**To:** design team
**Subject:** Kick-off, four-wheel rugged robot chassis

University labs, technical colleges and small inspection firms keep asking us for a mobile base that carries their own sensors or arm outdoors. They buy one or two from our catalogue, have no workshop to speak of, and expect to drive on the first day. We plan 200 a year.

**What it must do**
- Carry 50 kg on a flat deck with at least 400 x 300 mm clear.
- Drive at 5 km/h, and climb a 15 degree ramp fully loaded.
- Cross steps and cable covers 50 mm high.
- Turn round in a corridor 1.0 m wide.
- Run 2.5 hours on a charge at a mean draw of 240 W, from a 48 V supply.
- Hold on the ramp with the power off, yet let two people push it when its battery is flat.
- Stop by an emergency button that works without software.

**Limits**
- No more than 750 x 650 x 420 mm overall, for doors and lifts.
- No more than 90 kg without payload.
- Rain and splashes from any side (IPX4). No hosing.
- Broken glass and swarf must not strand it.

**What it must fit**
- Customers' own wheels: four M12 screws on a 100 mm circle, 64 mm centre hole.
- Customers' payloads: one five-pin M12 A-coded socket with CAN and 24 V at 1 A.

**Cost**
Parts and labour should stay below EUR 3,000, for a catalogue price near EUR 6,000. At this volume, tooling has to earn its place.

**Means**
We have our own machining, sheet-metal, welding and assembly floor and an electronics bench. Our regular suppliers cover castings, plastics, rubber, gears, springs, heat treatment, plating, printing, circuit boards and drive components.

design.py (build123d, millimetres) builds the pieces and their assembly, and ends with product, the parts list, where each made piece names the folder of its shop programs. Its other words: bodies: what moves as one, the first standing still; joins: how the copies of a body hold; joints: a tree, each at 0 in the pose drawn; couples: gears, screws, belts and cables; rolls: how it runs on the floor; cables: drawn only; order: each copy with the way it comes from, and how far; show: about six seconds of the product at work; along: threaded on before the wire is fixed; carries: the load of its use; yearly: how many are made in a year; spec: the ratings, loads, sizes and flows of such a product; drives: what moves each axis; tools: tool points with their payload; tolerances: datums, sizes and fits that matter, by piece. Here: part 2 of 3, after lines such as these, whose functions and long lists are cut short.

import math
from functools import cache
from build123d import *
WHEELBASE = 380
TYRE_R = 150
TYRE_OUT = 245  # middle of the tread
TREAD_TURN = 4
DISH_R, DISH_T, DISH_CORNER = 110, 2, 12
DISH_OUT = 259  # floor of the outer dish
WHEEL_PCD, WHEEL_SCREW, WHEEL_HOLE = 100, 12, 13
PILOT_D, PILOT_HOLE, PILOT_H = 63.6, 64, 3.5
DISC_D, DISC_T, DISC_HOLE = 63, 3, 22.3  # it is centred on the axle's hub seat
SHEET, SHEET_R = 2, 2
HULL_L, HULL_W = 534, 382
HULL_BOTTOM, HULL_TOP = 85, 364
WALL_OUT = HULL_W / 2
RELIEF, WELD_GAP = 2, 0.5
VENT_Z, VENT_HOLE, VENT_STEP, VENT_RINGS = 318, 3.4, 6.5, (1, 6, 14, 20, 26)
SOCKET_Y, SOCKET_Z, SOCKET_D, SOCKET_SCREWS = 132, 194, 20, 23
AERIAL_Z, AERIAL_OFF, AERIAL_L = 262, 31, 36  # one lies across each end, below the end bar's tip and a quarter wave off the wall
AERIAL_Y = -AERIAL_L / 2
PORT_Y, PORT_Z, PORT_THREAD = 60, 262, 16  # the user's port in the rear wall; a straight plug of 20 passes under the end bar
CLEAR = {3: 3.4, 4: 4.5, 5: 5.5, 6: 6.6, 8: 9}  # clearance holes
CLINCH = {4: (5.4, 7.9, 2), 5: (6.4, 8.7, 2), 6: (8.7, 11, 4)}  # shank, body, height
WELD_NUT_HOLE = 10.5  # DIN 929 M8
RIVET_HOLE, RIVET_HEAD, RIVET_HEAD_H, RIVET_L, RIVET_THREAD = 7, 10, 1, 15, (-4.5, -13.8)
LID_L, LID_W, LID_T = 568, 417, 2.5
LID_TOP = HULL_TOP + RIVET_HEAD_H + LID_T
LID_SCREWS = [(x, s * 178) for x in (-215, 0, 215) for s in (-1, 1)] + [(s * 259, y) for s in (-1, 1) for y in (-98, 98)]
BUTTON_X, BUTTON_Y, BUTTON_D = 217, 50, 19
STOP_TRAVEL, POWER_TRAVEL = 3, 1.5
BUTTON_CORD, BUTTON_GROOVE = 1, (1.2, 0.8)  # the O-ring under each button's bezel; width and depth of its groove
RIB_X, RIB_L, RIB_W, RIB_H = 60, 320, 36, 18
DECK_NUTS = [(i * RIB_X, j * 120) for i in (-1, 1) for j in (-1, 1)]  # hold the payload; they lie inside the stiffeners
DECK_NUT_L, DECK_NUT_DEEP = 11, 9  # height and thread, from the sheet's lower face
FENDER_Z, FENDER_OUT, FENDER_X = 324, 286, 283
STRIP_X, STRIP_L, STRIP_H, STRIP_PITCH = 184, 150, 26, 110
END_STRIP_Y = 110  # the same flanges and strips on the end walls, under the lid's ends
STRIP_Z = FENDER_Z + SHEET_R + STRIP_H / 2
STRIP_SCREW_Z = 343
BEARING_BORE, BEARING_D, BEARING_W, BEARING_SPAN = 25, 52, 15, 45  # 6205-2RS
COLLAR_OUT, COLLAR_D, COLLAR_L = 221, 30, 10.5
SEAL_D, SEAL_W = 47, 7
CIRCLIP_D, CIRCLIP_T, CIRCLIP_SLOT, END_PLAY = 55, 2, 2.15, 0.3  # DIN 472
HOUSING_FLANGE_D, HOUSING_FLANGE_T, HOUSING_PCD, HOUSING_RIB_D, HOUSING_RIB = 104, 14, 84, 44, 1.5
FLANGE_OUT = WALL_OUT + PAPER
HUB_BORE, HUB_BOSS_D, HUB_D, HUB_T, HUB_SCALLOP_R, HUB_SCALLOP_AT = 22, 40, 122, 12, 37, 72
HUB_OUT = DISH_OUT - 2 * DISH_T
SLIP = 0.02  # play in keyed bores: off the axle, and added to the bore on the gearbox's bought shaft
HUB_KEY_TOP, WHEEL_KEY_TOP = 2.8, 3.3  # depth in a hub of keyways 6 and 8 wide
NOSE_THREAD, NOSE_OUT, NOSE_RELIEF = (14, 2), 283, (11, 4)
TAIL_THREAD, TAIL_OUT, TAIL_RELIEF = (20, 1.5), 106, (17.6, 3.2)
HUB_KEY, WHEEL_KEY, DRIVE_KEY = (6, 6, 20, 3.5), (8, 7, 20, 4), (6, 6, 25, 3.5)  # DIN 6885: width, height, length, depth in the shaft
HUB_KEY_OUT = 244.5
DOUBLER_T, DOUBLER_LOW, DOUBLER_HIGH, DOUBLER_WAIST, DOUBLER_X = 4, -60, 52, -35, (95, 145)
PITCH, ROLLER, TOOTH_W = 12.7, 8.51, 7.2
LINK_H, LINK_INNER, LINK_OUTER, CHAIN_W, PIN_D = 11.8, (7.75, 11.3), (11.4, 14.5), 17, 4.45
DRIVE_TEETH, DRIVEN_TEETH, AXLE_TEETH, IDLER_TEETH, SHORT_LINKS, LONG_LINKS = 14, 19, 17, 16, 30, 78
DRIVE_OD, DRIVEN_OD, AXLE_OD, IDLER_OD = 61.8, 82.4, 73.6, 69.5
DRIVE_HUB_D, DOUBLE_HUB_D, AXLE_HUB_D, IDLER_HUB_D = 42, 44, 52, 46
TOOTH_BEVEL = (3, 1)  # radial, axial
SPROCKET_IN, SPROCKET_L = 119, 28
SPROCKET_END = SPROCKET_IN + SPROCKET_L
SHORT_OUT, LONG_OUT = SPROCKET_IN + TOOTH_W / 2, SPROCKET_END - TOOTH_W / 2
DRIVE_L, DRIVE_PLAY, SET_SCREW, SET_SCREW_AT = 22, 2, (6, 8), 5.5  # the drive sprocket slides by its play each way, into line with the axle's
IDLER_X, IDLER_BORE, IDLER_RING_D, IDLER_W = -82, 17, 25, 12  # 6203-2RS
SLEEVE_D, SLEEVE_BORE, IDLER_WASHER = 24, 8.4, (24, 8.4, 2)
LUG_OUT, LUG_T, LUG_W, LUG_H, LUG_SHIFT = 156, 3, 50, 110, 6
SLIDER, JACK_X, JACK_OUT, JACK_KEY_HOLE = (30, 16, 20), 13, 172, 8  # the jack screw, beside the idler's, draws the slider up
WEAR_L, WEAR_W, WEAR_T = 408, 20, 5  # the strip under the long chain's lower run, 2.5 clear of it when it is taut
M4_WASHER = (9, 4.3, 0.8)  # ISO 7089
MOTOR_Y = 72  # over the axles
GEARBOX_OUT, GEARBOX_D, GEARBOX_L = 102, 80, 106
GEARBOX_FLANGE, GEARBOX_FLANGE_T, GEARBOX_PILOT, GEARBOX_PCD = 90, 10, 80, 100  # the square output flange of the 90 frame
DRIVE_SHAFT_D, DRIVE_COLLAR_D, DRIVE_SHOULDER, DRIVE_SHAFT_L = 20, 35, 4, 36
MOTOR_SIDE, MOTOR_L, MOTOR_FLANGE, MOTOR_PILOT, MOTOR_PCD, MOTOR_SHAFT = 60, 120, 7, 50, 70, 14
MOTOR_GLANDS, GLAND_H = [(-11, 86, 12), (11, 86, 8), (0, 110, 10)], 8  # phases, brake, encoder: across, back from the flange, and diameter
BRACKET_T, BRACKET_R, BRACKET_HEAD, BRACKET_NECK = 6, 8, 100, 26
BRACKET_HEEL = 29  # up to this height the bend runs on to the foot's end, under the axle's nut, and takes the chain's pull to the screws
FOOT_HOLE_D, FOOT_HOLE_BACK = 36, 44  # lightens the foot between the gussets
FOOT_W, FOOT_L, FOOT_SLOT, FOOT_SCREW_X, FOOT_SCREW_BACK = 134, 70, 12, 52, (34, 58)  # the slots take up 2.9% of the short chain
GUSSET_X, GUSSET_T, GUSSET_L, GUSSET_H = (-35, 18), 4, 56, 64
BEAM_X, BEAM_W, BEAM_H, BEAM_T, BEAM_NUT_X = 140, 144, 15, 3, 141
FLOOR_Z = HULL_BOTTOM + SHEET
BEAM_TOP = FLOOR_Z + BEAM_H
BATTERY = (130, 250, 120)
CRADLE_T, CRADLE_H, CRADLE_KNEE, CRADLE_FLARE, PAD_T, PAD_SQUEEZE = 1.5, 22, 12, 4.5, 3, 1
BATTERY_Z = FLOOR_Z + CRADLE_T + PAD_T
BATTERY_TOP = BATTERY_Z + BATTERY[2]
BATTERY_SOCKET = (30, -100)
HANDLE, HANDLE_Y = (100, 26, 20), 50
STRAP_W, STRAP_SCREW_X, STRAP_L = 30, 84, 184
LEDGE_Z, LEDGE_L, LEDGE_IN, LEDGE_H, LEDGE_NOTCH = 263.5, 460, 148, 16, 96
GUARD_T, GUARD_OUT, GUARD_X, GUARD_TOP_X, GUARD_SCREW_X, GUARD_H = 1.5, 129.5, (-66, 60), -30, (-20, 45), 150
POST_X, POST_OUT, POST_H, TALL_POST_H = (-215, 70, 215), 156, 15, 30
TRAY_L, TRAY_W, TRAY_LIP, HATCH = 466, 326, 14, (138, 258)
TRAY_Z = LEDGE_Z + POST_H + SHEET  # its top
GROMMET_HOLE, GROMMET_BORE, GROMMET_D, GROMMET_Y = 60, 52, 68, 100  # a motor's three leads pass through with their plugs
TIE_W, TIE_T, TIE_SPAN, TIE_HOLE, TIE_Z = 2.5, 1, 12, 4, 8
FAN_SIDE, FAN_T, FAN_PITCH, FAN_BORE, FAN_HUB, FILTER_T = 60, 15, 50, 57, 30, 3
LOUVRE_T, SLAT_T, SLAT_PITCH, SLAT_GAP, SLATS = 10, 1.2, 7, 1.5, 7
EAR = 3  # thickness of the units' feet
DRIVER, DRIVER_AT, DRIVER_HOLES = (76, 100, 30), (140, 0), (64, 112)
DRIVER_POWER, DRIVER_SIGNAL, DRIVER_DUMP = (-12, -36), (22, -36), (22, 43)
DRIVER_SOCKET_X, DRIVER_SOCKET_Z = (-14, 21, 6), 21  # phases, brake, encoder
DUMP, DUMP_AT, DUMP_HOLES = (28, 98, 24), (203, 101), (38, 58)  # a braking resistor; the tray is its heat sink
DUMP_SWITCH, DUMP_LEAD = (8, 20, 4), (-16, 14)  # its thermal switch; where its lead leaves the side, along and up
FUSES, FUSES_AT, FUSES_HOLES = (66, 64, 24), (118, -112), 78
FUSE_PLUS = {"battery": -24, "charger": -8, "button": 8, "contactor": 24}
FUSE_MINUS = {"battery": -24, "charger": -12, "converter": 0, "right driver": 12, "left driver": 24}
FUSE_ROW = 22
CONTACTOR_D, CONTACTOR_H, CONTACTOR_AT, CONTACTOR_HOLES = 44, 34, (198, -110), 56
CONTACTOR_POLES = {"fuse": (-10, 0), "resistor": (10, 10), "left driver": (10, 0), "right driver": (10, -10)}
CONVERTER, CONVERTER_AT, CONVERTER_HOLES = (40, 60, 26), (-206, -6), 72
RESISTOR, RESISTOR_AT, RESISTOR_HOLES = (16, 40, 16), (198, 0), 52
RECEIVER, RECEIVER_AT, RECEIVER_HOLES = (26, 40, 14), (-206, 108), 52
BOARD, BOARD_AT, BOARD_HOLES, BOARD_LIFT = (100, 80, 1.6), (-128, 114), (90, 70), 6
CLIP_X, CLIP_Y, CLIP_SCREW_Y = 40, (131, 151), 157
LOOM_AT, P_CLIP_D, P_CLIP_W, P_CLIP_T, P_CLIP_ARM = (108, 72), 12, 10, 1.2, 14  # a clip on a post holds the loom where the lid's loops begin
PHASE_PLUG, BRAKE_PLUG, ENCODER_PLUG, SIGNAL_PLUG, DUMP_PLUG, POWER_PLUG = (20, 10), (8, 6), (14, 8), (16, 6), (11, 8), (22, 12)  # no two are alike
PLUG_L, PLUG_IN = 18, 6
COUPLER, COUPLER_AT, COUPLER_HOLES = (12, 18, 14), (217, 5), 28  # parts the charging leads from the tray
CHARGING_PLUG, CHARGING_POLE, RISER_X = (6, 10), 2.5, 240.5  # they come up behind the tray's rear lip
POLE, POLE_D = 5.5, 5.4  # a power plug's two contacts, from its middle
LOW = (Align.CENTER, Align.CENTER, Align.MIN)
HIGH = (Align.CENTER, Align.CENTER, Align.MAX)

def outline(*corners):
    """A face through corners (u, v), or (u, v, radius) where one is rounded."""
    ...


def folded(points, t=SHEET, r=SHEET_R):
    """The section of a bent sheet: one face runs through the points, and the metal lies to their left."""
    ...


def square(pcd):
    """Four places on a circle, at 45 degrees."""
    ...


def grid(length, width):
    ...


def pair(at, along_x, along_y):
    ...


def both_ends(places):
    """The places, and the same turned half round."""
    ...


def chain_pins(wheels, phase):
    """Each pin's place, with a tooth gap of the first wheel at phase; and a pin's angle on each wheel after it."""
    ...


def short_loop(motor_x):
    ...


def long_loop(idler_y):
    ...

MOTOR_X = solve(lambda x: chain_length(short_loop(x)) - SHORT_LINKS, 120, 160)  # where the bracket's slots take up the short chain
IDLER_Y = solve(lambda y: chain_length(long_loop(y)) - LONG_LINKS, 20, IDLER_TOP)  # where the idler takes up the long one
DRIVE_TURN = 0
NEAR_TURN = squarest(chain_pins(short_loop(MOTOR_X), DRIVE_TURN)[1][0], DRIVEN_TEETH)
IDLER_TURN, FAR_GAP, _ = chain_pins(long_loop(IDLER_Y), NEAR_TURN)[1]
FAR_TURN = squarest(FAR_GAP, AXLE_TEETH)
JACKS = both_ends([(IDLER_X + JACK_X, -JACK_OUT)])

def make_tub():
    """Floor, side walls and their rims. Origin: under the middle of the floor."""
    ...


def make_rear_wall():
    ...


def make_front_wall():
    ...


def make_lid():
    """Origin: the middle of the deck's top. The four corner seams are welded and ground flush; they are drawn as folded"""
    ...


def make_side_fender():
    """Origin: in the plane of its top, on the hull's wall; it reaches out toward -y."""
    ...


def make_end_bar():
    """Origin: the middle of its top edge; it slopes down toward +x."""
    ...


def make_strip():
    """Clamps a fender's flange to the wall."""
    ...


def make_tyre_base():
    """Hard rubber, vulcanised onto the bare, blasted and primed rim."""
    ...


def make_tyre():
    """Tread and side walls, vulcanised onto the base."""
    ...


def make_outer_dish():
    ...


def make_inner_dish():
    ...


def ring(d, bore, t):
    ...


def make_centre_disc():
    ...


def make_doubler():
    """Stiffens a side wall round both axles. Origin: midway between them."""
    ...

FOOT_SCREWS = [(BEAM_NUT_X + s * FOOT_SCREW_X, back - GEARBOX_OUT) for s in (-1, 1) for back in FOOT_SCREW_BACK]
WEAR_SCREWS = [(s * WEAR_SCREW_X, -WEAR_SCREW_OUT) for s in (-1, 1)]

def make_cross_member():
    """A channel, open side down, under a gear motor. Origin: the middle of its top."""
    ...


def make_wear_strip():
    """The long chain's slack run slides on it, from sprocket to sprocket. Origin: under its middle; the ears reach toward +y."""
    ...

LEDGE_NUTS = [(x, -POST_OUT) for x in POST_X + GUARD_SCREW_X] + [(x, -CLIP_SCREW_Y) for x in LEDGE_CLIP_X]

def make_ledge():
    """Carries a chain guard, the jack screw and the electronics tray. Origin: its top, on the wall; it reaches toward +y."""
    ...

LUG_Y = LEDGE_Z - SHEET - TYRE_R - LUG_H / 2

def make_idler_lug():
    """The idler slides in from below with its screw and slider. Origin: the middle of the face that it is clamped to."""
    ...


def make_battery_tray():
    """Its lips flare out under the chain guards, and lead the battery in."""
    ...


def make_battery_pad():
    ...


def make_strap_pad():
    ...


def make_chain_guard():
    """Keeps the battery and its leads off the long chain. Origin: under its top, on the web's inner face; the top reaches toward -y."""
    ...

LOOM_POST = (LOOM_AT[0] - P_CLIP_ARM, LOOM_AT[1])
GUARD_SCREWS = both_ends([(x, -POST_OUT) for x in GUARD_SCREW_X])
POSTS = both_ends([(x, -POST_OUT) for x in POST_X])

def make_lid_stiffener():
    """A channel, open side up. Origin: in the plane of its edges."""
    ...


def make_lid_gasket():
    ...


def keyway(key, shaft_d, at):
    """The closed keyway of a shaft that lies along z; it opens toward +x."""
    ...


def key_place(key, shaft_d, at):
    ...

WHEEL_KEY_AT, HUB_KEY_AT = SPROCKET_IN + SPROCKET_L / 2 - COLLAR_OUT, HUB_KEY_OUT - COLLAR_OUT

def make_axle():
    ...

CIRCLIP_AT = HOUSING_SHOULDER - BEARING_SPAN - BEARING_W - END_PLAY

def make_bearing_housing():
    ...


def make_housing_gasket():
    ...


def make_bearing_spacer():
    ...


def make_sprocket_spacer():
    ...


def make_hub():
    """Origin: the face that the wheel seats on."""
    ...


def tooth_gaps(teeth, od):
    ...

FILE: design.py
def tooth_row(hub_d, od, at):
    """The section of one row of teeth, from the hub and back."""
    (radial, axial), low, high = TOOTH_BEVEL, at - TOOTH_W / 2, at + TOOTH_W / 2
    return [(hub_d / 2, low), (od / 2 - radial, low), (od / 2, low + axial), (od / 2, high - axial), (od / 2 - radial, high), (hub_d / 2, high)]


DRIVE_IN = GEARBOX_OUT + DRIVE_SHOULDER + DRIVE_PLAY
DRIVE_ROW = SHORT_OUT - DRIVE_IN
SET_SCREWS = [Rot(0, 0, turn) * Pos(tip + SET_SCREW[1], 0, SET_SCREW_AT) * Rot(0, 90, 0)  # one on the key, one on the shaft
              for turn, tip in ((0, DRIVE_SHAFT_D / 2 - DRIVE_KEY[3] + DRIVE_KEY[1]), (90, DRIVE_SHAFT_D / 2))]
DOUBLE_ROWS = (SHORT_OUT - SPROCKET_IN, LONG_OUT - SPROCKET_IN)


def make_drive_sprocket():
    """Origin: the end toward the gearbox."""
    bore, hub = (DRIVE_SHAFT_D + SLIP) / 2, DRIVE_HUB_D / 2
    with BuildPart() as sprocket:
        revolve(Plane.XZ * outline((bore + 0.5, 0), (hub - 1, 0), (hub, 1), *tooth_row(DRIVE_HUB_D, DRIVE_OD, DRIVE_ROW), (hub, DRIVE_L - 1), (hub - 1, DRIVE_L),
                                   (bore + 0.5, DRIVE_L), (bore, DRIVE_L - 0.5), (bore, 0.5)), Axis.Z)
        extrude(tooth_gaps(DRIVE_TEETH, DRIVE_OD), amount=DRIVE_L, mode=Mode.SUBTRACT)
        Box(DRIVE_SHAFT_D / 2 + HUB_KEY_TOP, DRIVE_KEY[0], DRIVE_L, align=(Align.MIN, Align.CENTER, Align.MIN), mode=Mode.SUBTRACT)
        with Locations(*SET_SCREWS):
            Cylinder(SET_SCREW[0] / 2, DRIVE_SHAFT_D, mode=Mode.SUBTRACT)  # M6
    return sprocket.part


def make_double_sprocket():
    """On the near axle. Origin: the face beside the short chain's teeth."""
    bore = BEARING_BORE / 2
    with BuildPart() as sprocket:
        revolve(Plane.XZ * outline((bore + 0.5, 0), *tooth_row(DOUBLE_HUB_D, DRIVEN_OD, DOUBLE_ROWS[0])[1:], *tooth_row(DOUBLE_HUB_D, AXLE_OD, DOUBLE_ROWS[1])[:-1],
                                   (bore + 0.5, SPROCKET_L), (bore, SPROCKET_L - 0.5), (bore, 0.5)), Axis.Z)
        for teeth, od, at in zip((DRIVEN_TEETH, AXLE_TEETH), (DRIVEN_OD, AXLE_OD), DOUBLE_ROWS):
            extrude(Plane.XY.offset(at) * tooth_gaps(teeth, od), amount=TOOTH_W, both=True, mode=Mode.SUBTRACT)
        Box(bore + WHEEL_KEY_TOP, WHEEL_KEY[0], SPROCKET_L, align=(Align.MIN, Align.CENTER, Align.MIN), mode=Mode.SUBTRACT)
    return sprocket.part


def make_axle_sprocket():
    """On the far axle. Origin: the face beside the teeth."""
    bore = BEARING_BORE / 2
    with BuildPart() as sprocket:
        revolve(Plane.XZ * outline((bore, 0), *tooth_row(AXLE_HUB_D, AXLE_OD, TOOTH_W / 2)[1:], (AXLE_HUB_D / 2, SPROCKET_L), (bore, SPROCKET_L)), Axis.Z)
        extrude(tooth_gaps(AXLE_TEETH, AXLE_OD), amount=TOOTH_W, mode=Mode.SUBTRACT)
        Box(bore + WHEEL_KEY_TOP, WHEEL_KEY[0], SPROCKET_L, align=(Align.MIN, Align.CENTER, Align.MIN), mode=Mode.SUBTRACT)
    return sprocket.part


def chain(wheels, phase):
    """A closed loop round its wheels; z = 0 is the middle of its width."""
    pins = [Vector(*p) for p in chain_pins(wheels, phase)[0]]
    links = [Location((p + q) / 2, (0, 0, math.degrees(math.atan2(q.Y - p.Y, q.X - p.X)))) for p, q in zip(pins, pins[1:] + pins[:1])]
    with BuildPart() as loop:
        with Locations(*pins):
            Cylinder(PIN_D / 2, CHAIN_W)
            Cylinder(ROLLER / 2, LINK_INNER[0])
        for places, (inside, outside) in ((links[::2], LINK_INNER), (links[1::2], LINK_OUTER)):
            with BuildSketch(Plane.XY.offset(inside / 2), Plane.XY.offset(-outside / 2)):
                with Locations(*places):
                    SlotCenterToCenter(PITCH, LINK_H)
            extrude(amount=(outside - inside) / 2)
    return loop.part


def make_short_chain():
    return chain(short_loop(MOTOR_X), DRIVE_TURN)


def make_long_chain():
    return chain(long_loop(IDLER_Y), NEAR_TURN)


def make_idler_sprocket():
    """With its bearing's outer ring, balls and seals, which lie 0.3 back. Origin: its middle."""
    bore, seal, hub, w = IDLER_RING_D / 2 + 0.05, IDLER_HUB_D / 2 - 6, IDLER_HUB_D / 2, IDLER_W / 2
    with BuildPart() as idler:
        revolve(Plane.XZ * outline((bore, 0.3 - w), (seal, 0.3 - w), (seal, -w), (hub, -w), *tooth_row(IDLER_HUB_D, IDLER_OD, 0),
                                   (hub, w), (seal, w), (seal, w - 0.3), (bore, w - 0.3)), Axis.Z)
        extrude(tooth_gaps(IDLER_TEETH, IDLER_OD), amount=TOOTH_W, both=True, mode=Mode.SUBTRACT)
    return idler.part


IDLER_IN = LONG_OUT - IDLER_W / 2
SLEEVE_T, SLEEVE_SPIGOT = LUG_OUT - IDLER_IN - IDLER_W, IDLER_W + 0.1
IDLER_WASHER_IN = LUG_OUT - SLEEVE_T - SLEEVE_SPIGOT - IDLER_WASHER[2]


def make_idler_sleeve():
    """The screw clamps it to the lug; the idler's inner ring lies between shoulder and washer. Origin: the shoulder."""
    bore, spigot, r = SLEEVE_BORE / 2, (IDLER_BORE - SLIP) / 2, SLEEVE_D / 2
    with BuildPart() as sleeve:
        revolve(Plane.XZ * outline((bore, -SLEEVE_SPIGOT), (spigot - 0.5, -SLEEVE_SPIGOT), (spigot, 0.5 - SLEEVE_SPIGOT), (spigot, 0), (r, 0), (r, SLEEVE_T), (bore, SLEEVE_T)), Axis.Z)
    return sleeve.part


def make_idler_slider():
    """The nut of both the idler's screw and the jack screw. Origin: on the idler's axis, on the face toward the lug."""
    with BuildPart() as slider:
        with Locations((LUG_SHIFT, 0)):
            Box(*SLIDER, align=LOW)
        Cylinder(8 / 2, SLIDER[2], align=LOW, mode=Mode.SUBTRACT)  # M8
        with Locations((JACK_X, 0, JACK_OUT - LUG_OUT - LUG_T)):
            Cylinder(6 / 2, SLIDER[1], rotation=(90, 0, 0), mode=Mode.SUBTRACT)  # M6
    return slider.part


FOOT_Y = BEAM_TOP - TYRE_R - MOTOR_Y


def make_motor_bracket():
    """Origin: the middle of the face that the gearbox seats on; the foot reaches toward -z."""
    head, foot, root = BRACKET_HEAD / 2, FOOT_W / 2, BRACKET_R + RELIEF
    low, heel = FOOT_Y + BRACKET_T + root, FOOT_Y + BRACKET_HEEL
    with BuildPart() as bracket:
        bend = folded([(low, BRACKET_T), (FOOT_Y, BRACKET_T), (FOOT_Y, -root)], BRACKET_T, BRACKET_R)
        extrude(Plane.YZ.offset(-head) * bend, amount=head + foot)
        with BuildSketch():
            add(outline((-head, low), (foot, low), (foot, heel, 3), (BRACKET_NECK, heel, 10), (BRACKET_NECK, -head, 10), (head, -head, 10), (head, head, 10), (-head, head, 10)))
            Circle(GEARBOX_PILOT / 2 + 0.2, mode=Mode.SUBTRACT)
            with Locations(*square(GEARBOX_PCD)):
                Circle(6 / 2, mode=Mode.SUBTRACT)  # M6
        extrude(amount=BRACKET_T)
        with BuildSketch(Plane.XZ.offset(-FOOT_Y)):
            add(outline((-foot, -FOOT_L, 5), (foot, -FOOT_L, 5), (foot, -root), (-foot, -root, 5)))
            with Locations(((sum(GUSSET_X) + GUSSET_T) / 2, -FOOT_HOLE_BACK)):
                Circle(FOOT_HOLE_D / 2, mode=Mode.SUBTRACT)
            with Locations(*[(s * FOOT_SCREW_X, -back) for s in (-1, 1) for back in FOOT_SCREW_BACK]):
                SlotCenterToCenter(FOOT_SLOT, CLEAR[8], mode=Mode.SUBTRACT)
        extrude(amount=-BRACKET_T)
    return bracket.part


def make_gusset():
    clip = BRACKET_R + 2
    with BuildPart() as gusset:
        extrude(outline((clip, 0), (GUSSET_L, 0), (GUSSET_L, 8), (8, GUSSET_H), (0, GUSSET_H), (0, clip)), amount=GUSSET_T)
    return gusset.part


# ---------------------------------------------------------------- bought units

ADAPTER_SIDE, ADAPTER_L, THREAD_DEEP = 70, 30, 14
DRIVE_KEY_AT = DRIVE_SHOULDER + 2 * DRIVE_PLAY + DRIVE_L - DRIVE_KEY[2] / 2  # the key ends with the sprocket's travel, short of the long chain
STATOR_L, BRAKE_L, ROTOR_D, ROTOR_L = 70, 30, 32, 44
CLAMP_SCREW = Pos(10.8, 2.5, 13 - GEARBOX_L) * Rot(-90, 0, 0)


def make_gearbox_housing():
    """Origin of the gearbox's parts: the middle of its output face."""
    with BuildPart() as housing:
        Cylinder(GEARBOX_PILOT / 2, 3, align=LOW)
        Cylinder(GEARBOX_D / 2, GEARBOX_L - ADAPTER_L, align=HIGH)
        with BuildSketch():
            RectangleRounded(GEARBOX_FLANGE, GEARBOX_FLANGE, 6)
            with Locations(*square(GEARBOX_PCD)):
                Circle(CLEAR[6] / 2, mode=Mode.SUBTRACT)
        extrude(amount=-GEARBOX_FLANGE_T)
        with BuildSketch(Plane.XY.offset(-GEARBOX_L)):
            RectangleRounded(ADAPTER_SIDE, ADAPTER_SIDE, 14)
        extrude(amount=ADAPTER_L)
        neck, pilot = DRIVE_COLLAR_D / 2 + 0.05, MOTOR_PILOT / 2 + 0.02
        revolve(Plane.XZ * outline((0, 3), (neck, 3), (neck, -24), (31, -24), (31, -70), (16.05, -70), (16.05, 3.5 - GEARBOX_L), (pilot, 3.5 - GEARBOX_L),
                                   (pilot, -GEARBOX_L), (0, -GEARBOX_L)), Axis.Z, mode=Mode.SUBTRACT)
        with Locations(*[(x, y, -GEARBOX_L) for x, y in square(MOTOR_PCD)]):
            Cylinder(5 / 2, THREAD_DEEP, align=LOW, mode=Mode.SUBTRACT)
        with Locations(CLAMP_SCREW):
            Cylinder(4.5, ADAPTER_SIDE, align=LOW, mode=Mode.SUBTRACT)  # the key's way to the clamp screw
    return housing.part


def make_gearbox_output():
    """Planet carrier and shaft."""
    end, r, collar = DRIVE_SHOULDER + DRIVE_SHAFT_L, DRIVE_SHAFT_D / 2, DRIVE_COLLAR_D / 2
    with BuildPart() as output:
        revolve(Plane.XZ * outline((0, -46), (29, -46), (29, -24.1), (collar, -24.1), (collar, DRIVE_SHOULDER), (r, DRIVE_SHOULDER), (r, end - 0.8), (r - 0.8, end),
                                   (0, end)), Axis.Z)
        extrude(keyway(DRIVE_KEY, DRIVE_SHAFT_D, DRIVE_KEY_AT), amount=DRIVE_KEY[1], mode=Mode.SUBTRACT)
    return output.part


def make_gearbox_input():
    """First stage and the clamp for the motor's shaft."""
    end, r = 5 - GEARBOX_L, MOTOR_SHAFT / 2
    with BuildPart() as sun:
        revolve(Plane.XZ * outline((r, end), (16, end), (16, -69.9), (20, -69.9), (20, -56), (8, -56), (8, -46.1), (0, -46.1), (0, end + 27), (r, end + 27)), Axis.Z)
        with Locations((0, 0, end)):
            Box(17, 1.2, 18, align=(Align.MIN, Align.CENTER, Align.MIN), mode=Mode.SUBTRACT)
        with Locations(CLAMP_SCREW):
            Cylinder(3.6, 16, align=LOW, mode=Mode.SUBTRACT)
            Cylinder(2.15, 2.5, align=HIGH, mode=Mode.SUBTRACT)
            Cylinder(2, 20, align=HIGH, mode=Mode.SUBTRACT)
    return sun.part


def motor_section():
    with BuildSketch() as section:
        RectangleRounded(MOTOR_SIDE, MOTOR_SIDE, 4)
        with PolarLocations(MOTOR_PCD / 2 + 4.5, 4, 45):
            Circle(11, mode=Mode.SUBTRACT)
    return section.sketch


def make_motor_stator():
    """Origin of the motor's parts: the middle of its flange."""
    with BuildPart() as stator:
        extrude(motor_section(), amount=-STATOR_L)
        with BuildSketch():
            RectangleRounded(MOTOR_SIDE, MOTOR_SIDE, 4)
            with Locations(*square(MOTOR_PCD)):
                Circle(CLEAR[5] / 2, mode=Mode.SUBTRACT)
        extrude(amount=-MOTOR_FLANGE)
        Cylinder(MOTOR_PILOT / 2, 3, align=LOW)
        Cylinder(MOTOR_SHAFT / 2 + 0.05, 2 * STATOR_L, mode=Mode.SUBTRACT)
        with Locations((0, 0, -STATOR_L / 2)):
            Cylinder(ROTOR_D / 2 + 0.5, ROTOR_L + 0.2, mode=Mode.SUBTRACT)
    return stator.part


def make_motor_rotor():
    """Shaft, magnets, brake disc and code disc."""
    with BuildPart() as rotor:
        with Locations((0, 0, 30)):
            Cylinder(MOTOR_SHAFT / 2, 24 + MOTOR_L, align=HIGH)
        for d, length, at in ((ROTOR_D, ROTOR_L, STATOR_L / 2), (40, 5, STATOR_L + 6), (32, 1.5, MOTOR_L - 10)):
            with Locations((0, 0, -at)):
                Cylinder(d / 2, length)
    return rotor.part


def motor_can(start, length, room, glands):
    """The motor's leads are fast in their glands, and have their plugs at the driver."""
    with BuildPart() as can:
        extrude(Plane.XY.offset(-start) * motor_section(), amount=-length)
        for x, back, d in glands:
            with Locations(Pos(x, MOTOR_SIDE / 2 - 3, -back) * Rot(-90, 0, 0)):
                Cylinder(d / 2, GLAND_H + 3, align=LOW)
        with Locations((0, 0, -start)):
            Cylinder(room[0] / 2, room[1], align=HIGH, mode=Mode.SUBTRACT)
        Cylinder(MOTOR_SHAFT / 2 + 0.5, MOTOR_L - 4, align=HIGH, mode=Mode.SUBTRACT)
    return can.part


def make_motor_brake():
    return motor_can(STATOR_L, BRAKE_L, (42, 8.7), MOTOR_GLANDS[:2])


def make_motor_encoder():
    return motor_can(STATOR_L + BRAKE_L, MOTOR_L - STATOR_L - BRAKE_L, (44, 16), MOTOR_GLANDS[2:])


def round_plug(d, length, bore, deep):
    with BuildPart() as plug:
        Cylinder(d / 2, length, align=LOW)
        chamfer(plug.edges().sort_by(Axis.Z)[-1], 1.5)
        Cylinder(bore / 2, deep, align=LOW, mode=Mode.SUBTRACT)
    return plug.part


def keyed(width, height):
    """A plug's section; one corner is cut, so that it goes in one way only."""
    return outline((-width / 2, -height / 2), (width / 2, -height / 2), (width / 2, height / 2 - 2.5), (width / 2 - 2.5, height / 2), (-width / 2, height / 2))


def flat_plug(size):
    """Origin: the socket's mouth."""
    with BuildPart() as plug:
        extrude(Plane.XY.offset(-PLUG_IN) * keyed(*size), amount=PLUG_L)
    return plug.part


def make_power_plug():
    with BuildPart() as plug:
        add(flat_plug(POWER_PLUG))
        with GridLocations(2 * POLE, 0, 2, 1):
            Cylinder(POLE_D / 2, 2 * PLUG_L, mode=Mode.SUBTRACT)
    return plug.part


DRIVER_SOCKETS = [Pos(x, DRIVER[1] / 2, DRIVER_SOCKET_Z) * Rot(-90, 0, 0) for x in DRIVER_SOCKET_X] + [Pos(*at, DRIVER[2]) for at in (DRIVER_SIGNAL, DRIVER_DUMP)]
DRIVER_PLUGS = [PHASE_PLUG, BRAKE_PLUG, ENCODER_PLUG, SIGNAL_PLUG, DUMP_PLUG]
DRIVER_INLET = Pos(*DRIVER_POWER, DRIVER[2])
BATTERY_OUTLET = Pos(*BATTERY_SOCKET, BATTERY[2]) * Rot(0, 0, 90)


def boxed(size, holes):
    """A cased unit on a base plate with screw holes."""
    wide, long = (max(2 * abs(h[k]) + 10 for h in holes) for k in (0, 1))
    with BuildPart() as unit:
        with BuildSketch():
            RectangleRounded(*size[:2], 2)
        extrude(amount=size[2])
        with BuildSketch():
            RectangleRounded(max(wide, size[0]), max(long, size[1]), 2)
            with Locations(*holes):
                Circle(CLEAR[4] / 2, mode=Mode.SUBTRACT)
        extrude(amount=EAR)
    return unit.part


def make_driver():
    with BuildPart() as driver:
        add(boxed(DRIVER, grid(*DRIVER_HOLES)))
        with Locations((0, 8, DRIVER[2])):
            with GridLocations(8, 0, 8, 1):
                Box(5, 56, 6, align=HIGH, mode=Mode.SUBTRACT)  # cooling fins
        for place, size in [*zip(DRIVER_SOCKETS, DRIVER_PLUGS), (DRIVER_INLET, POWER_PLUG)]:
            extrude(place * keyed(*size), amount=-PLUG_IN, mode=Mode.SUBTRACT)
    return driver.part


def make_battery():
    with BuildPart() as battery:
        Box(*BATTERY, align=LOW)
        fillet(battery.edges().filter_by(Axis.Z), 6)
        extrude(BATTERY_OUTLET * keyed(*POWER_PLUG), amount=-PLUG_IN, mode=Mode.SUBTRACT)
        span, high, wide = HANDLE
        loop = folded([(span / 2, BATTERY[2]), (span / 2, BATTERY[2] + high), (-span / 2, BATTERY[2] + high), (-span / 2, BATTERY[2])], 2, 10)
        for y in (-HANDLE_Y, HANDLE_Y):
            extrude(Plane.XZ.offset(y) * loop, amount=wide / 2, both=True)
    return battery.part


def make_fuse_block():
    with BuildPart() as block:
        add(boxed(FUSES, pair((0, 0), FUSES_HOLES, 0)))
        with Locations(*[(x, 0, FUSES[2]) for x in list(FUSE_PLUS.values())[1:]]):
            Box(5, 19, 6, align=LOW)  # blade fuses
        with Locations(*[(x, FUSE_ROW, FUSES[2]) for x in FUSE_PLUS.values()], *[(x, -FUSE_ROW, FUSES[2]) for x in FUSE_MINUS.values()]):
            Cylinder(3, 2, align=HIGH, mode=Mode.SUBTRACT)
    return block.part


def make_contactor():
    """The three lugs that share its load stud stand side by side"""
    with BuildPart() as contactor:
        add(boxed((CONTACTOR_D, CONTACTOR_D, 14), pair((0, 0), 0, CONTACTOR_HOLES)))
        Cylinder(CONTACTOR_D / 2 - 1, CONTACTOR_H, align=LOW)
        with Locations(*[(x, y, CONTACTOR_H) for x, y in CONTACTOR_POLES.values()]):
            Cylinder(4, 6, align=LOW)
    return contactor.part


def make_converter():
    with BuildPart() as converter:
        add(boxed(CONVERTER, pair((0, 0), 0, CONVERTER_HOLES)))
        with Locations((0, 0, CONVERTER[2])):
            with GridLocations(7, 0, 5, 1):
                Box(4, 32, 5, align=HIGH, mode=Mode.SUBTRACT)
    return converter.part


def make_resistor():
    return boxed(RESISTOR, pair((0, 0), 0, RESISTOR_HOLES))


def make_receiver():
    return boxed(RECEIVER, pair((0, 0), 0, RECEIVER_HOLES))


def make_braking_resistor():
    with BuildPart() as resistor:
        add(boxed(DUMP, grid(*DUMP_HOLES)))
        with Locations((0, 0, DUMP[2])):
            Box(*DUMP_SWITCH, align=LOW)
    return resistor.part


def make_aerial():
    """Origin: on the wall's outer face; the stub points to +x."""
    with BuildPart() as aerial:
        Cylinder(6.35 / 2, 9, align=HIGH)
        Cylinder(4.5, AERIAL_OFF + 4.5, align=LOW)
        chamfer(aerial.edges().sort_by(Axis.Z)[-1], 1)
        with Locations(Pos(0, 0, AERIAL_OFF) * Rot(0, 90, 0)):
            Cylinder(3.4, AERIAL_L, align=LOW)
    return aerial.part


PORT_MATE, PORT_FACE, PORT_DEEP, PORT_TAIL, PORT_FLANGE = 12, 10, 9, 13, (20, 3)  # IEC 61076-2-101, coding A

def make_user_port():
    """Origin of the port's parts: its flange's seat, on the wall's inner face."""
    neck, (flange, t) = PORT_THREAD / 2, PORT_FLANGE
    with BuildPart() as port:
        revolve(Plane.XZ * outline((0, -PORT_TAIL), (3.5, -PORT_TAIL), (3.5, 4 - PORT_TAIL), (neck, 4 - PORT_TAIL), (neck, -t), (flange / 2, -t), (flange / 2, 0), (neck, 0),
                                   (neck, PORT_FACE - 0.4), (neck - 0.4, PORT_FACE), (PORT_MATE / 2, PORT_FACE), (PORT_MATE / 2, PORT_FACE - PORT_DEEP),
                                   (4.2, PORT_FACE - PORT_DEEP), (4.2, PORT_FACE - 0.5), (0, PORT_FACE - 0.5)), Axis.Z)
    return port.part


def make_port_cap():
    r, end = PORT_MATE / 2, PORT_FACE - PORT_DEEP + 2
    with BuildPart() as cap:
        revolve(Plane.XZ * outline((4.5, end), (r, end), (r, PORT_FACE), (7.5, PORT_FACE), (7.5, PORT_FACE + 6, 1), (0, PORT_FACE + 6), (0, PORT_FACE), (4.5, PORT_FACE)), Axis.Z)
    return cap.part


def make_charging_coupler():
    with BuildPart() as coupler:
        add(boxed(COUPLER, pair((0, 0), 0, COUPLER_HOLES)))
        extrude(Plane.XY.offset(COUPLER[2]) * keyed(*CHARGING_PLUG), amount=-PLUG_IN, mode=Mode.SUBTRACT)
    return coupler.part


def make_cable_clip():
    """Origin: at its screw; the loom passes on the +y side."""
    near, far = CLIP_SCREW_Y - CLIP_Y[1], CLIP_SCREW_Y - CLIP_Y[0]
    with BuildPart() as clip:
        section = outline((-5, 0), (near, 0), (near, 8, 1), (far, 8, 1), (far, 0), (far + 1.5, 0), (far + 1.5, 9.5, 2), (near - 1.5, 9.5, 2), (near - 1.5, EAR), (-5, EAR))
        extrude(Plane.YZ * section, amount=5, both=True)
        Cylinder(CLEAR[4] / 2, EAR, align=LOW, mode=Mode.SUBTRACT)
    return clip.part


def make_p_clip():
    """Closed by its screw. Origin: under the loop, through which the loom runs along y; the legs reach toward -x."""
    r, t = P_CLIP_D / 2, P_CLIP_T
    with BuildPart() as clip:
        with BuildSketch(Plane.XZ):
            Rectangle(P_CLIP_ARM + P_CLIP_W / 2, 2 * t, align=(Align.MAX, Align.MIN))
            with Locations((0, r + t)):
                Circle(r + t)
                Circle(r, mode=Mode.SUBTRACT)
        extrude(amount=P_CLIP_W / 2, both=True)
        with Locations((-P_CLIP_ARM, 0)):
            Cylinder(CLEAR[4] / 2, 2 * t, align=LOW, mode=Mode.SUBTRACT)
    return clip.part


def make_cable_tie():
    """Holds the charging leads. Origin: the inner face of the tray's rear lip."""
    reach = RISER_X - TRAY_L / 2 + SHEET + 1.5
    with BuildPart() as tie:
        with BuildSketch():
            with Locations((reach / 2, 0)):
                RectangleRounded(reach + 2 * TIE_T, TIE_SPAN + TIE_T, 1.5)
                RectangleRounded(reach, TIE_SPAN - TIE_T, 0.5, mode=Mode.SUBTRACT)
        extrude(amount=TIE_W / 2, both=True)
        Box(3.6, 5, 4.7, align=(Align.MAX, Align.CENTER, Align.CENTER))
    return tie.part


def make_grommet():
    bore, neck, flange = GROMMET_BORE / 2, GROMMET_HOLE / 2, GROMMET_D / 2
    with BuildPart() as grommet:
        revolve(Plane.XZ * outline((bore, -SHEET - 2), (flange, -SHEET - 2, 0.8), (flange, -SHEET), (neck, -SHEET), (neck, 0), (flange, 0), (flange, 2, 0.8), (bore, 2)), Axis.Z)
    return grommet.part


def fan_flange():
    with BuildSketch() as flange:
        RectangleRounded(FAN_SIDE, FAN_SIDE, 4)
        Circle(FAN_BORE / 2, mode=Mode.SUBTRACT)
        with Locations(*grid(FAN_PITCH, FAN_PITCH)):
            Circle(CLEAR[4] / 2, mode=Mode.SUBTRACT)
    return flange.sketch


def make_fan_frame():
    """The air leaves past the struts, toward -z."""
    with BuildPart() as frame:
        extrude(fan_flange(), amount=FAN_T)
        with BuildSketch():
            Circle(FAN_HUB / 2)
            Rectangle(FAN_BORE + 1, 3)
            Rectangle(3, FAN_BORE + 1)
        extrude(amount=2.5)
        Cylinder(1.5, FAN_T - 4, align=LOW)
    return frame.part


def make_fan_rotor():
    low, high = 2.7, FAN_T - 0.5
    with BuildPart() as rotor:
        with Locations((0, 0, (low + high) / 2)):
            with PolarLocations(FAN_BORE / 4 + 6, 7):
                Box(FAN_BORE / 4 + 4, 15, 1, rotation=(40, 0, 0))
            Cylinder(FAN_BORE / 2 - 0.8, high - low, mode=Mode.INTERSECT)
            Cylinder(FAN_HUB / 2, high - low)
        Cylinder(1.55, FAN_T - 3.8, align=LOW, mode=Mode.SUBTRACT)
    return rotor.part


def make_fan_filter():
    """The frame of a dust mesh."""
    with BuildPart() as mesh:
        extrude(fan_flange(), amount=FILTER_T)
        with BuildSketch():
            Rectangle(FAN_BORE + 1, 1.5)
            Rectangle(1.5, FAN_BORE + 1)
        extrude(amount=1)
    return mesh.part


BUTTON_DEEP, BUTTON_THREAD, BUTTON_TAIL = 32, 16, 16


def button_body(collar):
    """Origin of a button's parts: the deck's top."""
    r, (wide, deep) = BUTTON_D / 2, BUTTON_GROOVE
    with BuildPart() as body:
        revolve(Plane.XZ * outline((0, -BUTTON_DEEP), (BUTTON_TAIL / 2, -BUTTON_DEEP), (BUTTON_TAIL / 2, -BUTTON_THREAD), (r, -BUTTON_THREAD),
                                   (r, deep), (r + wide, deep), (r + wide, 0), *collar), Axis.Z)
    return body.part


def make_button_seal():
    """Keeps the rain on the deck out of a button's hole. Origin: its middle."""
    with BuildPart() as seal:
        Torus((BUTTON_D + BUTTON_CORD) / 2, BUTTON_CORD / 2)
    return seal.part


def make_stop_body():
    return button_body([(11, 0), (11, 1.2), (10, 2), (8, 2), (8, 6), (4.05, 6), (4.05, -6 - STOP_TRAVEL), (0, -6 - STOP_TRAVEL)])


def make_stop_head():
    with BuildPart() as head:
        revolve(Plane.XZ * outline((0, -6), (4, -6), (4, 9.5), (8.2, 9.5), (8.2, 5.3), (9.5, 5.3), (13.5, 10, 2), (13.5, 14, 2), (0, 14)), Axis.Z)
    return head.part


def make_power_body():
    return button_body([(11.5, 0), (11.5, 0.8), (10, 2), (7.3, 2), (7.3, -5 - POWER_TRAVEL), (0, -5 - POWER_TRAVEL)])


def make_power_cap():
    with BuildPart() as cap:
        revolve(Plane.XZ * outline((0, -5), (7.25, -5), (7.25, 2.3, 0.5), (0, 2.3)), Axis.Z)
    return cap.part


SOCKET_FLANGE, SOCKET_BACK, SOCKET_NOSE, CAP_GAP, CAP_L, CAP_AF = 3, 16, 11, 1, 13, 26  # the cap seats on its tether's ring
CAP_DEEP, SOCKET_SEAL = SOCKET_NOSE + 1, 1


def socket_flange():
    with BuildSketch() as flange:
        RectangleRounded(SOCKET_SCREWS + 7, SOCKET_SCREWS + 7, 3)
        Circle(SOCKET_D / 2, mode=Mode.SUBTRACT)
        with Locations(*grid(SOCKET_SCREWS, SOCKET_SCREWS)):
            Circle(CLEAR[3] / 2, mode=Mode.SUBTRACT)
    return flange.sketch


def make_socket():
    """Origin of the socket's parts: the wall's outer face."""
    with BuildPart() as socket:
        Cylinder(SOCKET_D / 2, SOCKET_NOSE, align=LOW)
        Cylinder(SOCKET_D / 2, SOCKET_BACK, align=HIGH)
        extrude(Plane.XY.offset(-SHEET - SOCKET_SEAL) * socket_flange(), amount=-SOCKET_FLANGE)
        with Locations((-4, 0, 2), (4, 0, 2)):
            Cylinder(1.5, SOCKET_NOSE, align=LOW, mode=Mode.SUBTRACT)
    return socket.part


def make_socket_gasket():
    """Between flange and wall, squeezed by a fifth"""
    with BuildPart() as gasket:
        extrude(Plane.XY.offset(-SHEET) * socket_flange(), amount=-1.25 * SOCKET_SEAL)
    return gasket.part


def make_socket_cap():
    with BuildPart() as cap:
        with BuildSketch(Plane.XY.offset(CAP_GAP)):
            RegularPolygon(CAP_AF / 2, 8, major_radius=False, rotation=22.5)
        extrude(amount=CAP_L)
        chamfer(cap.edges().group_by(Axis.Z)[-1], 1)
        Cylinder(SOCKET_D / 2, CAP_DEEP, align=LOW, mode=Mode.SUBTRACT)
        with Locations((0, 0, CAP_GAP + CAP_L)):
            Cylinder(1.2, 1.1, align=LOW)
        with Locations((0, 0, CAP_GAP + CAP_L + 1.1)):
            Cylinder(1.8, 0.6, align=LOW)
    return cap.part


def make_cap_tether():
    """A ring round the socket, a cord, and an eye on the cap's rivet."""
    top, reach = CAP_GAP + CAP_L, CAP_AF / 2 + 2.5
    with BuildPart() as tether:
        add(ring(SOCKET_D + 4, SOCKET_D, CAP_GAP))
        extrude(Plane.XZ * folded([(SOCKET_D / 2 + 1, 0), (reach, 0), (reach, top + 1), (3, top + 1)], 1, 1), amount=0.7, both=True)
        with Locations((0, 0, top)):
            add(ring(7.5, 2.5, 1))
    return tether.part


# ---------------------------------------------------------------- standard parts

def socket_screw(d, length, head, key, deep):
    """head: its section, from the shank to the rim of its top."""
    lead = min(0.6, 0.12 * d)
    top = head[-1][1]
    with BuildPart() as screw:
        revolve(Plane.XZ * outline((0, -length), (d / 2 - lead, -length), (d / 2, lead - length), *head, (0, top)), Axis.Z)
        with BuildSketch(Plane.XY.offset(top)):
            RegularPolygon(key / 2, 6, major_radius=False)
        extrude(amount=-deep, mode=Mode.SUBTRACT)
    return screw.part


def make_cap_screw(d, length):
    """ISO 4762"""
    r, key = {3: (2.75, 2.5), 4: (3.5, 3), 5: (4.25, 4), 6: (5, 5), 8: (6.5, 6), 12: (9, 10)}[d]
    return socket_screw(d, length, [(d / 2, 0), (r, 0), (r, 0.9 * d), (r - 0.09 * d, d)], key, 0.55 * d)


def make_button_screw(d, length):
    """ISO 7380"""
    r, key = {4: (3.8, 2.5), 5: (4.75, 3)}[d]
    return socket_screw(d, length, [(d / 2, 0), (r, 0), (r, 0.08 * d), (0.72 * r, 0.44 * d, 0.7 * d), (0.4 * r, 0.55 * d)], key, 0.33 * d)


def make_set_screw(d, length):
    """ISO 4026"""
    return socket_screw(d, length, [(d / 2, 0)], d / 2, 0.5 * d)


def nut(d, af, height, *more):
    """more: round parts, each (diameter, from, to)."""
    with BuildPart() as part:
        with BuildSketch():
            RegularPolygon(af / 2, 6, major_radius=False)
        extrude(amount=height)
        Cone(0.475 * af + 1.73 * height, 0.475 * af, height, align=LOW, mode=Mode.INTERSECT)
        for diameter, start, end in more:
            with Locations((0, 0, start)):
                Cylinder(diameter / 2, end - start, align=LOW)
        Cylinder(d / 2, 6 * height, mode=Mode.SUBTRACT)
    return part.part


def flange_nut(d, af, height, flange, edge):
    """DIN 6923"""
    with BuildPart() as part:
        add(nut(d, af, height))
        revolve(Plane.XZ * outline((d / 2, 0), (flange / 2, 0), (flange / 2, edge), (af / 2 - 0.5, 2 * edge), (d / 2, 2 * edge)), Axis.Z)
    return part.part


def make_clinch_nut(d):
    shank, body, height = CLINCH[d]
    with BuildPart() as part:
        revolve(Plane.XZ * outline((d / 2, -0.9), (shank / 2, -0.9), (shank / 2, 0), (body / 2, 0), (body / 2, height), (d / 2, height)), Axis.Z)
    return part.part


def make_deck_nut():
    """M6 clinch nut; its closed end keeps the rain out."""
    shank, body, _ = CLINCH[6]
    with BuildPart() as part:
        revolve(Plane.XZ * outline((3, -0.9), (shank / 2, -0.9), (shank / 2, 0), (body / 2, 0), (body / 2, DECK_NUT_L), (0, DECK_NUT_L),
                                   (0, DECK_NUT_DEEP), (3, DECK_NUT_DEEP)), Axis.Z)
    return part.part


def make_clinch_stud():
    """M3 x 12; its head lies flush in the sheet."""
    with BuildPart() as part:
        Cylinder(3 / 2, 12, align=LOW)
        chamfer(part.edges().sort_by(Axis.Z)[-1], 0.36)
    return part.part


def make_rivet_nut():
    """M5, flat head; its closed end keeps the rain out. It has its length as set, without the collar behind the sheet"""
    body, head = RIVET_HOLE / 2 - 0.05, RIVET_HEAD / 2
    with BuildPart() as part:
        revolve(Plane.XZ * outline((0, -RIVET_L), (body, -RIVET_L), (body, 0), (head, 0), (head, RIVET_HEAD_H), (2.8, RIVET_HEAD_H), (2.8, RIVET_THREAD[0]),
                                   (2.5, RIVET_THREAD[0]), (2.5, RIVET_THREAD[1]), (0, RIVET_THREAD[1])), Axis.Z)
    return part.part


def make_post(height):
    """Male-female standoff M4."""
    with BuildPart() as post:
        with BuildSketch():
            RegularPolygon(7 / 2, 6, major_radius=False)
        extrude(amount=height)
        Cylinder(2, 8, align=HIGH)
        with Locations((0, 0, height)):
            Cylinder(2, 8, align=HIGH, mode=Mode.SUBTRACT)
    return post.part


def make_key(key):
    """DIN 6885 A"""
    with BuildPart() as part:
        with BuildSketch():
            SlotOverall(key[2], key[0])
        extrude(amount=key[1])
    return part.part


def bearing_ring(d, bore, edge):
    with BuildPart() as part:
        add(ring(d, bore, BEARING_W))
        chamfer(part.edges().filter_by(GeomType.CIRCLE).filter_by(lambda e: abs(2 * e.radius - edge) < 0.01), 0.9)
    return part.part


def make_bearing_inner_ring():
    return bearing_ring(33.6, BEARING_BORE, BEARING_BORE)


def make_bearing_outer_ring():
    """With the balls and their seals, which lie 0.3 back."""
    with BuildPart() as part:
        add(bearing_ring(BEARING_D, 33.7, BEARING_D))
        with Locations((0, 0, 0), (0, 0, BEARING_W)):
            Cylinder(22, 0.6, mode=Mode.SUBTRACT)
    return part.part


def make_circlip():
    """DIN 472, as fitted."""
    r = CIRCLIP_D / 2
    with BuildPart() as clip:
        with BuildSketch():
            Circle(r)
            with Locations((0, -1)):
                Circle(r - 3.7, mode=Mode.SUBTRACT)
            with Locations((-6.3, 4.4 - r), (6.3, 4.4 - r)):
                Circle(2.9)
                Circle(1.25, mode=Mode.SUBTRACT)
            Rectangle(7.6, 2 * r, align=(Align.CENTER, Align.MAX), mode=Mode.SUBTRACT)
        extrude(amount=CIRCLIP_T)
    return clip.part


def make_shaft_seal():
    """Its open side, z = 0, faces the bearings."""
    r, o = COLLAR_D / 2, SEAL_D / 2
    with BuildPart() as seal:
        revolve(Plane.XZ * outline((o - 2, 0), (o - 0.6, 0), (o, 0.7), (o, SEAL_W), (r + 1.5, SEAL_W), (r, 6.6), (r, 6.2), (r + 1.4, 5), (r, 2.2), (r, 1.8), (r + 1.6, 0.4),
                                   (r + 2.5, 0.8), (r + 2.5, 5), (o - 2, 5)), Axis.Z)
    return seal.part


# ---------------------------------------------------------------- places

HALVES = [Location(), Rot(0, 0, 180)]  # the right side is the left one, turned half round
SIDES = [half * Pos(0, 0, TYRE_R) * Rot(90, 0, 0) for half in HALVES]
STATIONS = [side * Pos(x, 0) for side in SIDES for x in (WHEELBASE / 2, -WHEELBASE / 2)]
WHEEL_NAMES = ["left rear wheel", "left front wheel", "right front wheel", "right rear wheel"]
AXLES = [station * Rot(0, 0, turn) for station, turn in zip(STATIONS, 2 * [NEAR_TURN, FAR_TURN])]
GEARBOXES = [side * Pos(MOTOR_X, MOTOR_Y, GEARBOX_OUT) for side in SIDES]
MOTORS = [gearbox * Pos(0, 0, -GEARBOX_L) for gearbox in GEARBOXES]
IDLERS = [side * Pos(IDLER_X, IDLER_Y) for side in SIDES]
VENTS = [side * Pos(0, VENT_Z - TYRE_R, WALL_OUT) for side in SIDES]
STRIPS = ([side * Pos(x, STRIP_Z - TYRE_R, WALL_OUT) for side in SIDES for x in (-STRIP_X, STRIP_X)]
          + [Rot(0, 0, 90) * side * Pos(y, STRIP_Z - TYRE_R, HULL_L / 2) for side in SIDES for y in (-END_STRIP_Y, END_STRIP_Y)])
STRIP_SCREWS = [strip * Pos(s * STRIP_PITCH / 2, STRIP_SCREW_Z - STRIP_Z) for strip in STRIPS for s in (-1, 1)]
DRIVERS = [half * Pos(*DRIVER_AT, TRAY_Z) for half in HALVES]
BUTTONS = [Pos(BUTTON_X, y, LID_TOP) for y in (-BUTTON_Y, BUTTON_Y)]
SOCKET = Pos(HULL_L / 2, SOCKET_Y, SOCKET_Z) * Rot(0, 90, 0) * Rot(0, 0, 90)
AERIALS = [half * Pos(HULL_L / 2, AERIAL_Y, AERIAL_Z) * Rot(0, 90, 0) * Rot(0, 0, 90) for half in HALVES]
PORT = Pos(HULL_L / 2 - SHEET, PORT_Y, PORT_Z) * Rot(0, 90, 0)
FLIP = Rot(180, 0, 0)
BEARINGS_OUT = (COLLAR_OUT - BEARING_W, COLLAR_OUT - BEARING_W - BEARING_SPAN)
DOUBLER_IN = WALL_OUT - SHEET - DOUBLER_T
FAN_BACK = -SHEET - LOUVRE_T - FILTER_T - FAN_T
FANS = [VENTS[0] * Pos(0, 0, FAN_BACK), VENTS[1] * Pos(0, 0, FAN_BACK + FAN_T) * FLIP]  # the left one blows in, the right one out
BOARD_Z = TRAY_Z + BOARD_LIFT
SHIELD_Z, P_CLIP_Z = TRAY_Z + EAR + TALL_POST_H, TRAY_Z + TALL_POST_H
DRIVE_PLACE = Pos(0, 0, DRIVE_IN - GEARBOX_OUT) * Rot(0, 0, DRIVE_TURN)


def out(z):
    return Pos(0, 0, z)


def at_each(places, piece, *moves):
    """A copy at each place, or one for each move from there."""
    return [place * move * piece for place in places for move in moves or [Location()]]


def spots(points, z, turn=Location()):
    return [Pos(x, y, z) * turn for x, y in points]


if __name__ == "__main__":
    weld_nut, m4_clinch, unit_screw = nut(8, 14, 6.5, (WELD_NUT_HOLE - 0.1, -0.9, 0)), make_clinch_nut(4), make_cap_screw(4, 8)
    assembly = Compound(children=[
        out(HULL_BOTTOM) * make_tub(),  # Hull tub-1
        Pos(HULL_L / 2, 0, HULL_BOTTOM) * make_rear_wall(),  # Rear wall-1
        HALVES[1] * Pos(HULL_L / 2, 0, HULL_BOTTOM) * make_front_wall(),  # Front wall-1
        *at_each(SIDES, make_doubler(), out(DOUBLER_IN)),  # Doubler
        *at_each(STATIONS, weld_nut, *spots(square(HOUSING_PCD), DOUBLER_IN, FLIP)),  # Housing nut
        *at_each(HALVES, make_cross_member(), Pos(BEAM_X, 0, BEAM_TOP)),  # Cross member
        *at_each(HALVES, weld_nut, *spots(FOOT_SCREWS, BEAM_TOP - BEAM_T, FLIP)),  # Weld nut
        *at_each(HALVES, make_clinch_nut(6), Pos(STRAP_SCREW_X, 0, BEAM_TOP - BEAM_T) * FLIP),  # Strap nut
        *at_each(spots(both_ends(WEAR_SCREWS), BEAM_TOP - BEAM_T, FLIP), m4_clinch),  # Wear strip nut
        *at_each(HALVES, make_ledge(), Pos(0, SHEET - WALL_OUT, LEDGE_Z)),  # Ledge
        *at_each(HALVES, m4_clinch, *spots(LEDGE_NUTS, LEDGE_Z - SHEET, FLIP)),  # Ledge nut
        *at_each(SIDES, make_idler_lug(), Pos(IDLER_X + LUG_SHIFT, LUG_Y, LUG_OUT)),  # Idler lug
        out(FLOOR_Z) * make_battery_tray(),  # Battery tray-1
        *at_each(spots(LID_SCREWS, HULL_TOP), make_rivet_nut()),  # Rivet nut
        *at_each(STRIP_SCREWS, make_clinch_nut(5), out(-SHEET) * FLIP),  # Fender nut
        out(HULL_TOP) * make_lid_gasket(),  # Lid gasket-1
        out(LID_TOP) * make_lid(),  # Lid-1
        *at_each(spots(DECK_NUTS, LID_TOP - LID_T, FLIP), make_deck_nut()),  # Deck nut
        *at_each(HALVES, make_lid_stiffener(), Pos(RIB_X, 0, LID_TOP - LID_T)),  # Lid stiffener
        *at_each(spots(LID_SCREWS, LID_TOP), make_button_screw(5, 16)),  # Lid screw, nylon patch
        *at_each(HALVES, make_side_fender(), Pos(0, -WALL_OUT, FENDER_Z)),  # Side fender
        *at_each(HALVES, make_end_bar(), Pos(FENDER_X, 0, FENDER_Z)),  # End bar
        *at_each(STRIPS, make_strip(), out(SHEET)),  # Strip
        *at_each(STRIP_SCREWS, make_button_screw(5, 10), out(2 * SHEET)),  # Fender screw, thread lock
        *at_each(STATIONS, make_bearing_housing(), out(FLANGE_OUT)),  # Bearing housing
        *at_each(STATIONS, make_housing_gasket(), out(WALL_OUT)),  # Housing gasket
        *at_each(STATIONS, make_cap_screw(8, 30), *spots(square(HOUSING_PCD), FLANGE_OUT + HOUSING_FLANGE_T)),  # Housing screw, thread lock
        *at_each(STATIONS, make_bearing_outer_ring(), *map(out, BEARINGS_OUT)),  # Bearing outer ring
        *at_each(STATIONS, make_bearing_inner_ring(), *map(out, BEARINGS_OUT)),  # Bearing inner ring
        *at_each(STATIONS, make_circlip(), out(FLANGE_OUT + CIRCLIP_AT - CIRCLIP_T - 0.1)),  # Circlip
        *at_each(STATIONS, make_shaft_seal(), out(COLLAR_OUT + HOUSING_RIB)),  # Shaft seal
        *at_each(AXLES, make_axle(), out(COLLAR_OUT)),  # Axle
        *at_each(AXLES, make_bearing_spacer(), out(BEARINGS_OUT[1] + BEARING_W)),  # Bearing spacer
        *at_each(AXLES, make_sprocket_spacer(), out(SPROCKET_END)),  # Sprocket spacer
        *at_each(AXLES, make_key(WHEEL_KEY), key_place(WHEEL_KEY, BEARING_BORE, COLLAR_OUT + WHEEL_KEY_AT)),  # Sprocket key
        *at_each(AXLES[::2], make_double_sprocket(), out(SPROCKET_IN)),  # Double sprocket
        *at_each(AXLES[1::2], make_axle_sprocket(), out(SPROCKET_END) * FLIP),  # Axle sprocket
        *at_each(AXLES, nut(TAIL_THREAD[0], 30, 10), out(SPROCKET_IN) * FLIP),  # Axle nut, thread lock
        *at_each(AXLES, make_key(HUB_KEY), key_place(HUB_KEY, HUB_BORE, HUB_KEY_OUT)),  # Hub key
        *at_each(AXLES, make_hub(), out(HUB_OUT)),  # Hub
        *at_each(AXLES, make_centre_disc(), out(HUB_OUT + PILOT_H)),  # Centre disc
        *at_each(AXLES, flange_nut(NOSE_THREAD[0], 21, 14, 29.9, 2.1), out(HUB_OUT + PILOT_H + DISC_T)),  # Centre nut
        *at_each(AXLES, make_inner_dish(), out(DISH_OUT - DISH_T) * FLIP),  # Inner dish
        *at_each(AXLES, make_outer_dish(), out(DISH_OUT - DISH_T)),  # Outer dish
        *at_each(STATIONS, make_tyre(), out(TYRE_OUT) * Rot(0, 0, TREAD_TURN)),  # Tyre
        *at_each(STATIONS, make_tyre_base(), out(TYRE_OUT)),  # Tyre base
        *at_each(AXLES, make_cap_screw(WHEEL_SCREW, 16), *spots(square(WHEEL_PCD), DISH_OUT)),  # Wheel screw, thread lock
        *at_each(GEARBOXES, make_motor_bracket()),  # Motor bracket
        *at_each(GEARBOXES, make_gusset(), *[Pos(x, FOOT_Y + BRACKET_T) * Rot(0, 90, 0) for x in GUSSET_X]),  # Gusset
        *at_each(HALVES, ring(16, 8.4, 1.6), *spots(FOOT_SCREWS, BEAM_TOP + BRACKET_T)),  # Bracket washer
        *at_each(HALVES, make_cap_screw(8, 20), *spots(FOOT_SCREWS, BEAM_TOP + BRACKET_T + 1.6)),  # Bracket screw, thread lock
        *at_each(GEARBOXES, make_gearbox_housing()),  # Gearbox housing
        *at_each(GEARBOXES, make_gearbox_output(), Rot(0, 0, DRIVE_TURN)),  # Gearbox output
        *at_each(GEARBOXES, make_gearbox_input()),  # Gearbox input
        *at_each(GEARBOXES, make_cap_screw(4, 12), CLAMP_SCREW),  # Clamp screw
        *at_each(GEARBOXES, make_cap_screw(6, 16), *spots(square(GEARBOX_PCD), -GEARBOX_FLANGE_T, FLIP)),  # Gearbox screw, thread lock
        *at_each(MOTORS, make_motor_stator()),  # Motor stator
        *at_each(MOTORS, make_motor_rotor()),  # Motor rotor
        *at_each(MOTORS, make_motor_brake()),  # Motor brake
        *at_each(MOTORS, make_motor_encoder()),  # Motor encoder
        *at_each(MOTORS, make_cap_screw(5, 16), *spots(square(MOTOR_PCD), -MOTOR_FLANGE, FLIP)),  # Motor screw, thread lock
        *at_each(GEARBOXES, make_key(DRIVE_KEY), Rot(0, 0, DRIVE_TURN) * key_place(DRIVE_KEY, DRIVE_SHAFT_D, DRIVE_KEY_AT)),  # Drive key
        *at_each(GEARBOXES, make_drive_sprocket(), DRIVE_PLACE),  # Drive sprocket
        *at_each(GEARBOXES, make_set_screw(*SET_SCREW), *[DRIVE_PLACE * screw for screw in SET_SCREWS]),  # Set screw, thread lock
        *at_each(SIDES, make_short_chain(), out(SHORT_OUT)),  # Short chain
        *at_each(SIDES, make_long_chain(), out(LONG_OUT)),  # Long chain
        *at_each(HALVES, make_wear_strip(), Pos(0, -LONG_OUT, BEAM_TOP)),  # Wear strip
        *at_each(spots(both_ends(WEAR_SCREWS), BEAM_TOP + WEAR_T) + spots([LOOM_POST], P_CLIP_Z + 2 * P_CLIP_T), ring(*M4_WASHER)),  # Small washer
        *at_each(spots(both_ends(WEAR_SCREWS), BEAM_TOP + WEAR_T + M4_WASHER[2]), make_cap_screw(4, 12)),  # Wear strip screw, nylon patch
        *at_each(IDLERS, make_idler_sprocket(), out(LONG_OUT) * Rot(0, 0, IDLER_TURN)),  # Idler sprocket
        *at_each(IDLERS, ring(IDLER_RING_D, IDLER_BORE, IDLER_W), out(IDLER_IN)),  # Idler inner ring
        *at_each(IDLERS, make_idler_sleeve(), out(IDLER_IN + IDLER_W)),  # Idler sleeve
        *at_each(IDLERS, ring(*IDLER_WASHER), out(IDLER_WASHER_IN)),  # Idler washer
        *at_each(IDLERS, make_cap_screw(8, 35), out(IDLER_WASHER_IN) * FLIP),  # Idler screw
        *at_each(IDLERS, make_idler_slider(), out(LUG_OUT + LUG_T)),  # Idler slider
        *at_each(spots(JACKS, LEDGE_Z), make_cap_screw(6, 80)),  # Jack screw, nylon patch
        *at_each(HALVES, make_chain_guard(), Pos(0, -GUARD_OUT, LEDGE_Z)),  # Chain guard
        *at_each(spots(GUARD_SCREWS, LEDGE_Z + GUARD_T), unit_screw),  # Guard screw, thread lock
        *at_each(spots(POSTS, LEDGE_Z), make_post(POST_H)),  # Tray post
        out(BATTERY_Z - PAD_T) * make_battery_pad(),  # Battery pad-1
        out(BATTERY_Z) * make_battery(),  # Battery-1
        out(BATTERY_TOP - PAD_SQUEEZE) * make_strap_pad(),  # Strap pad-1
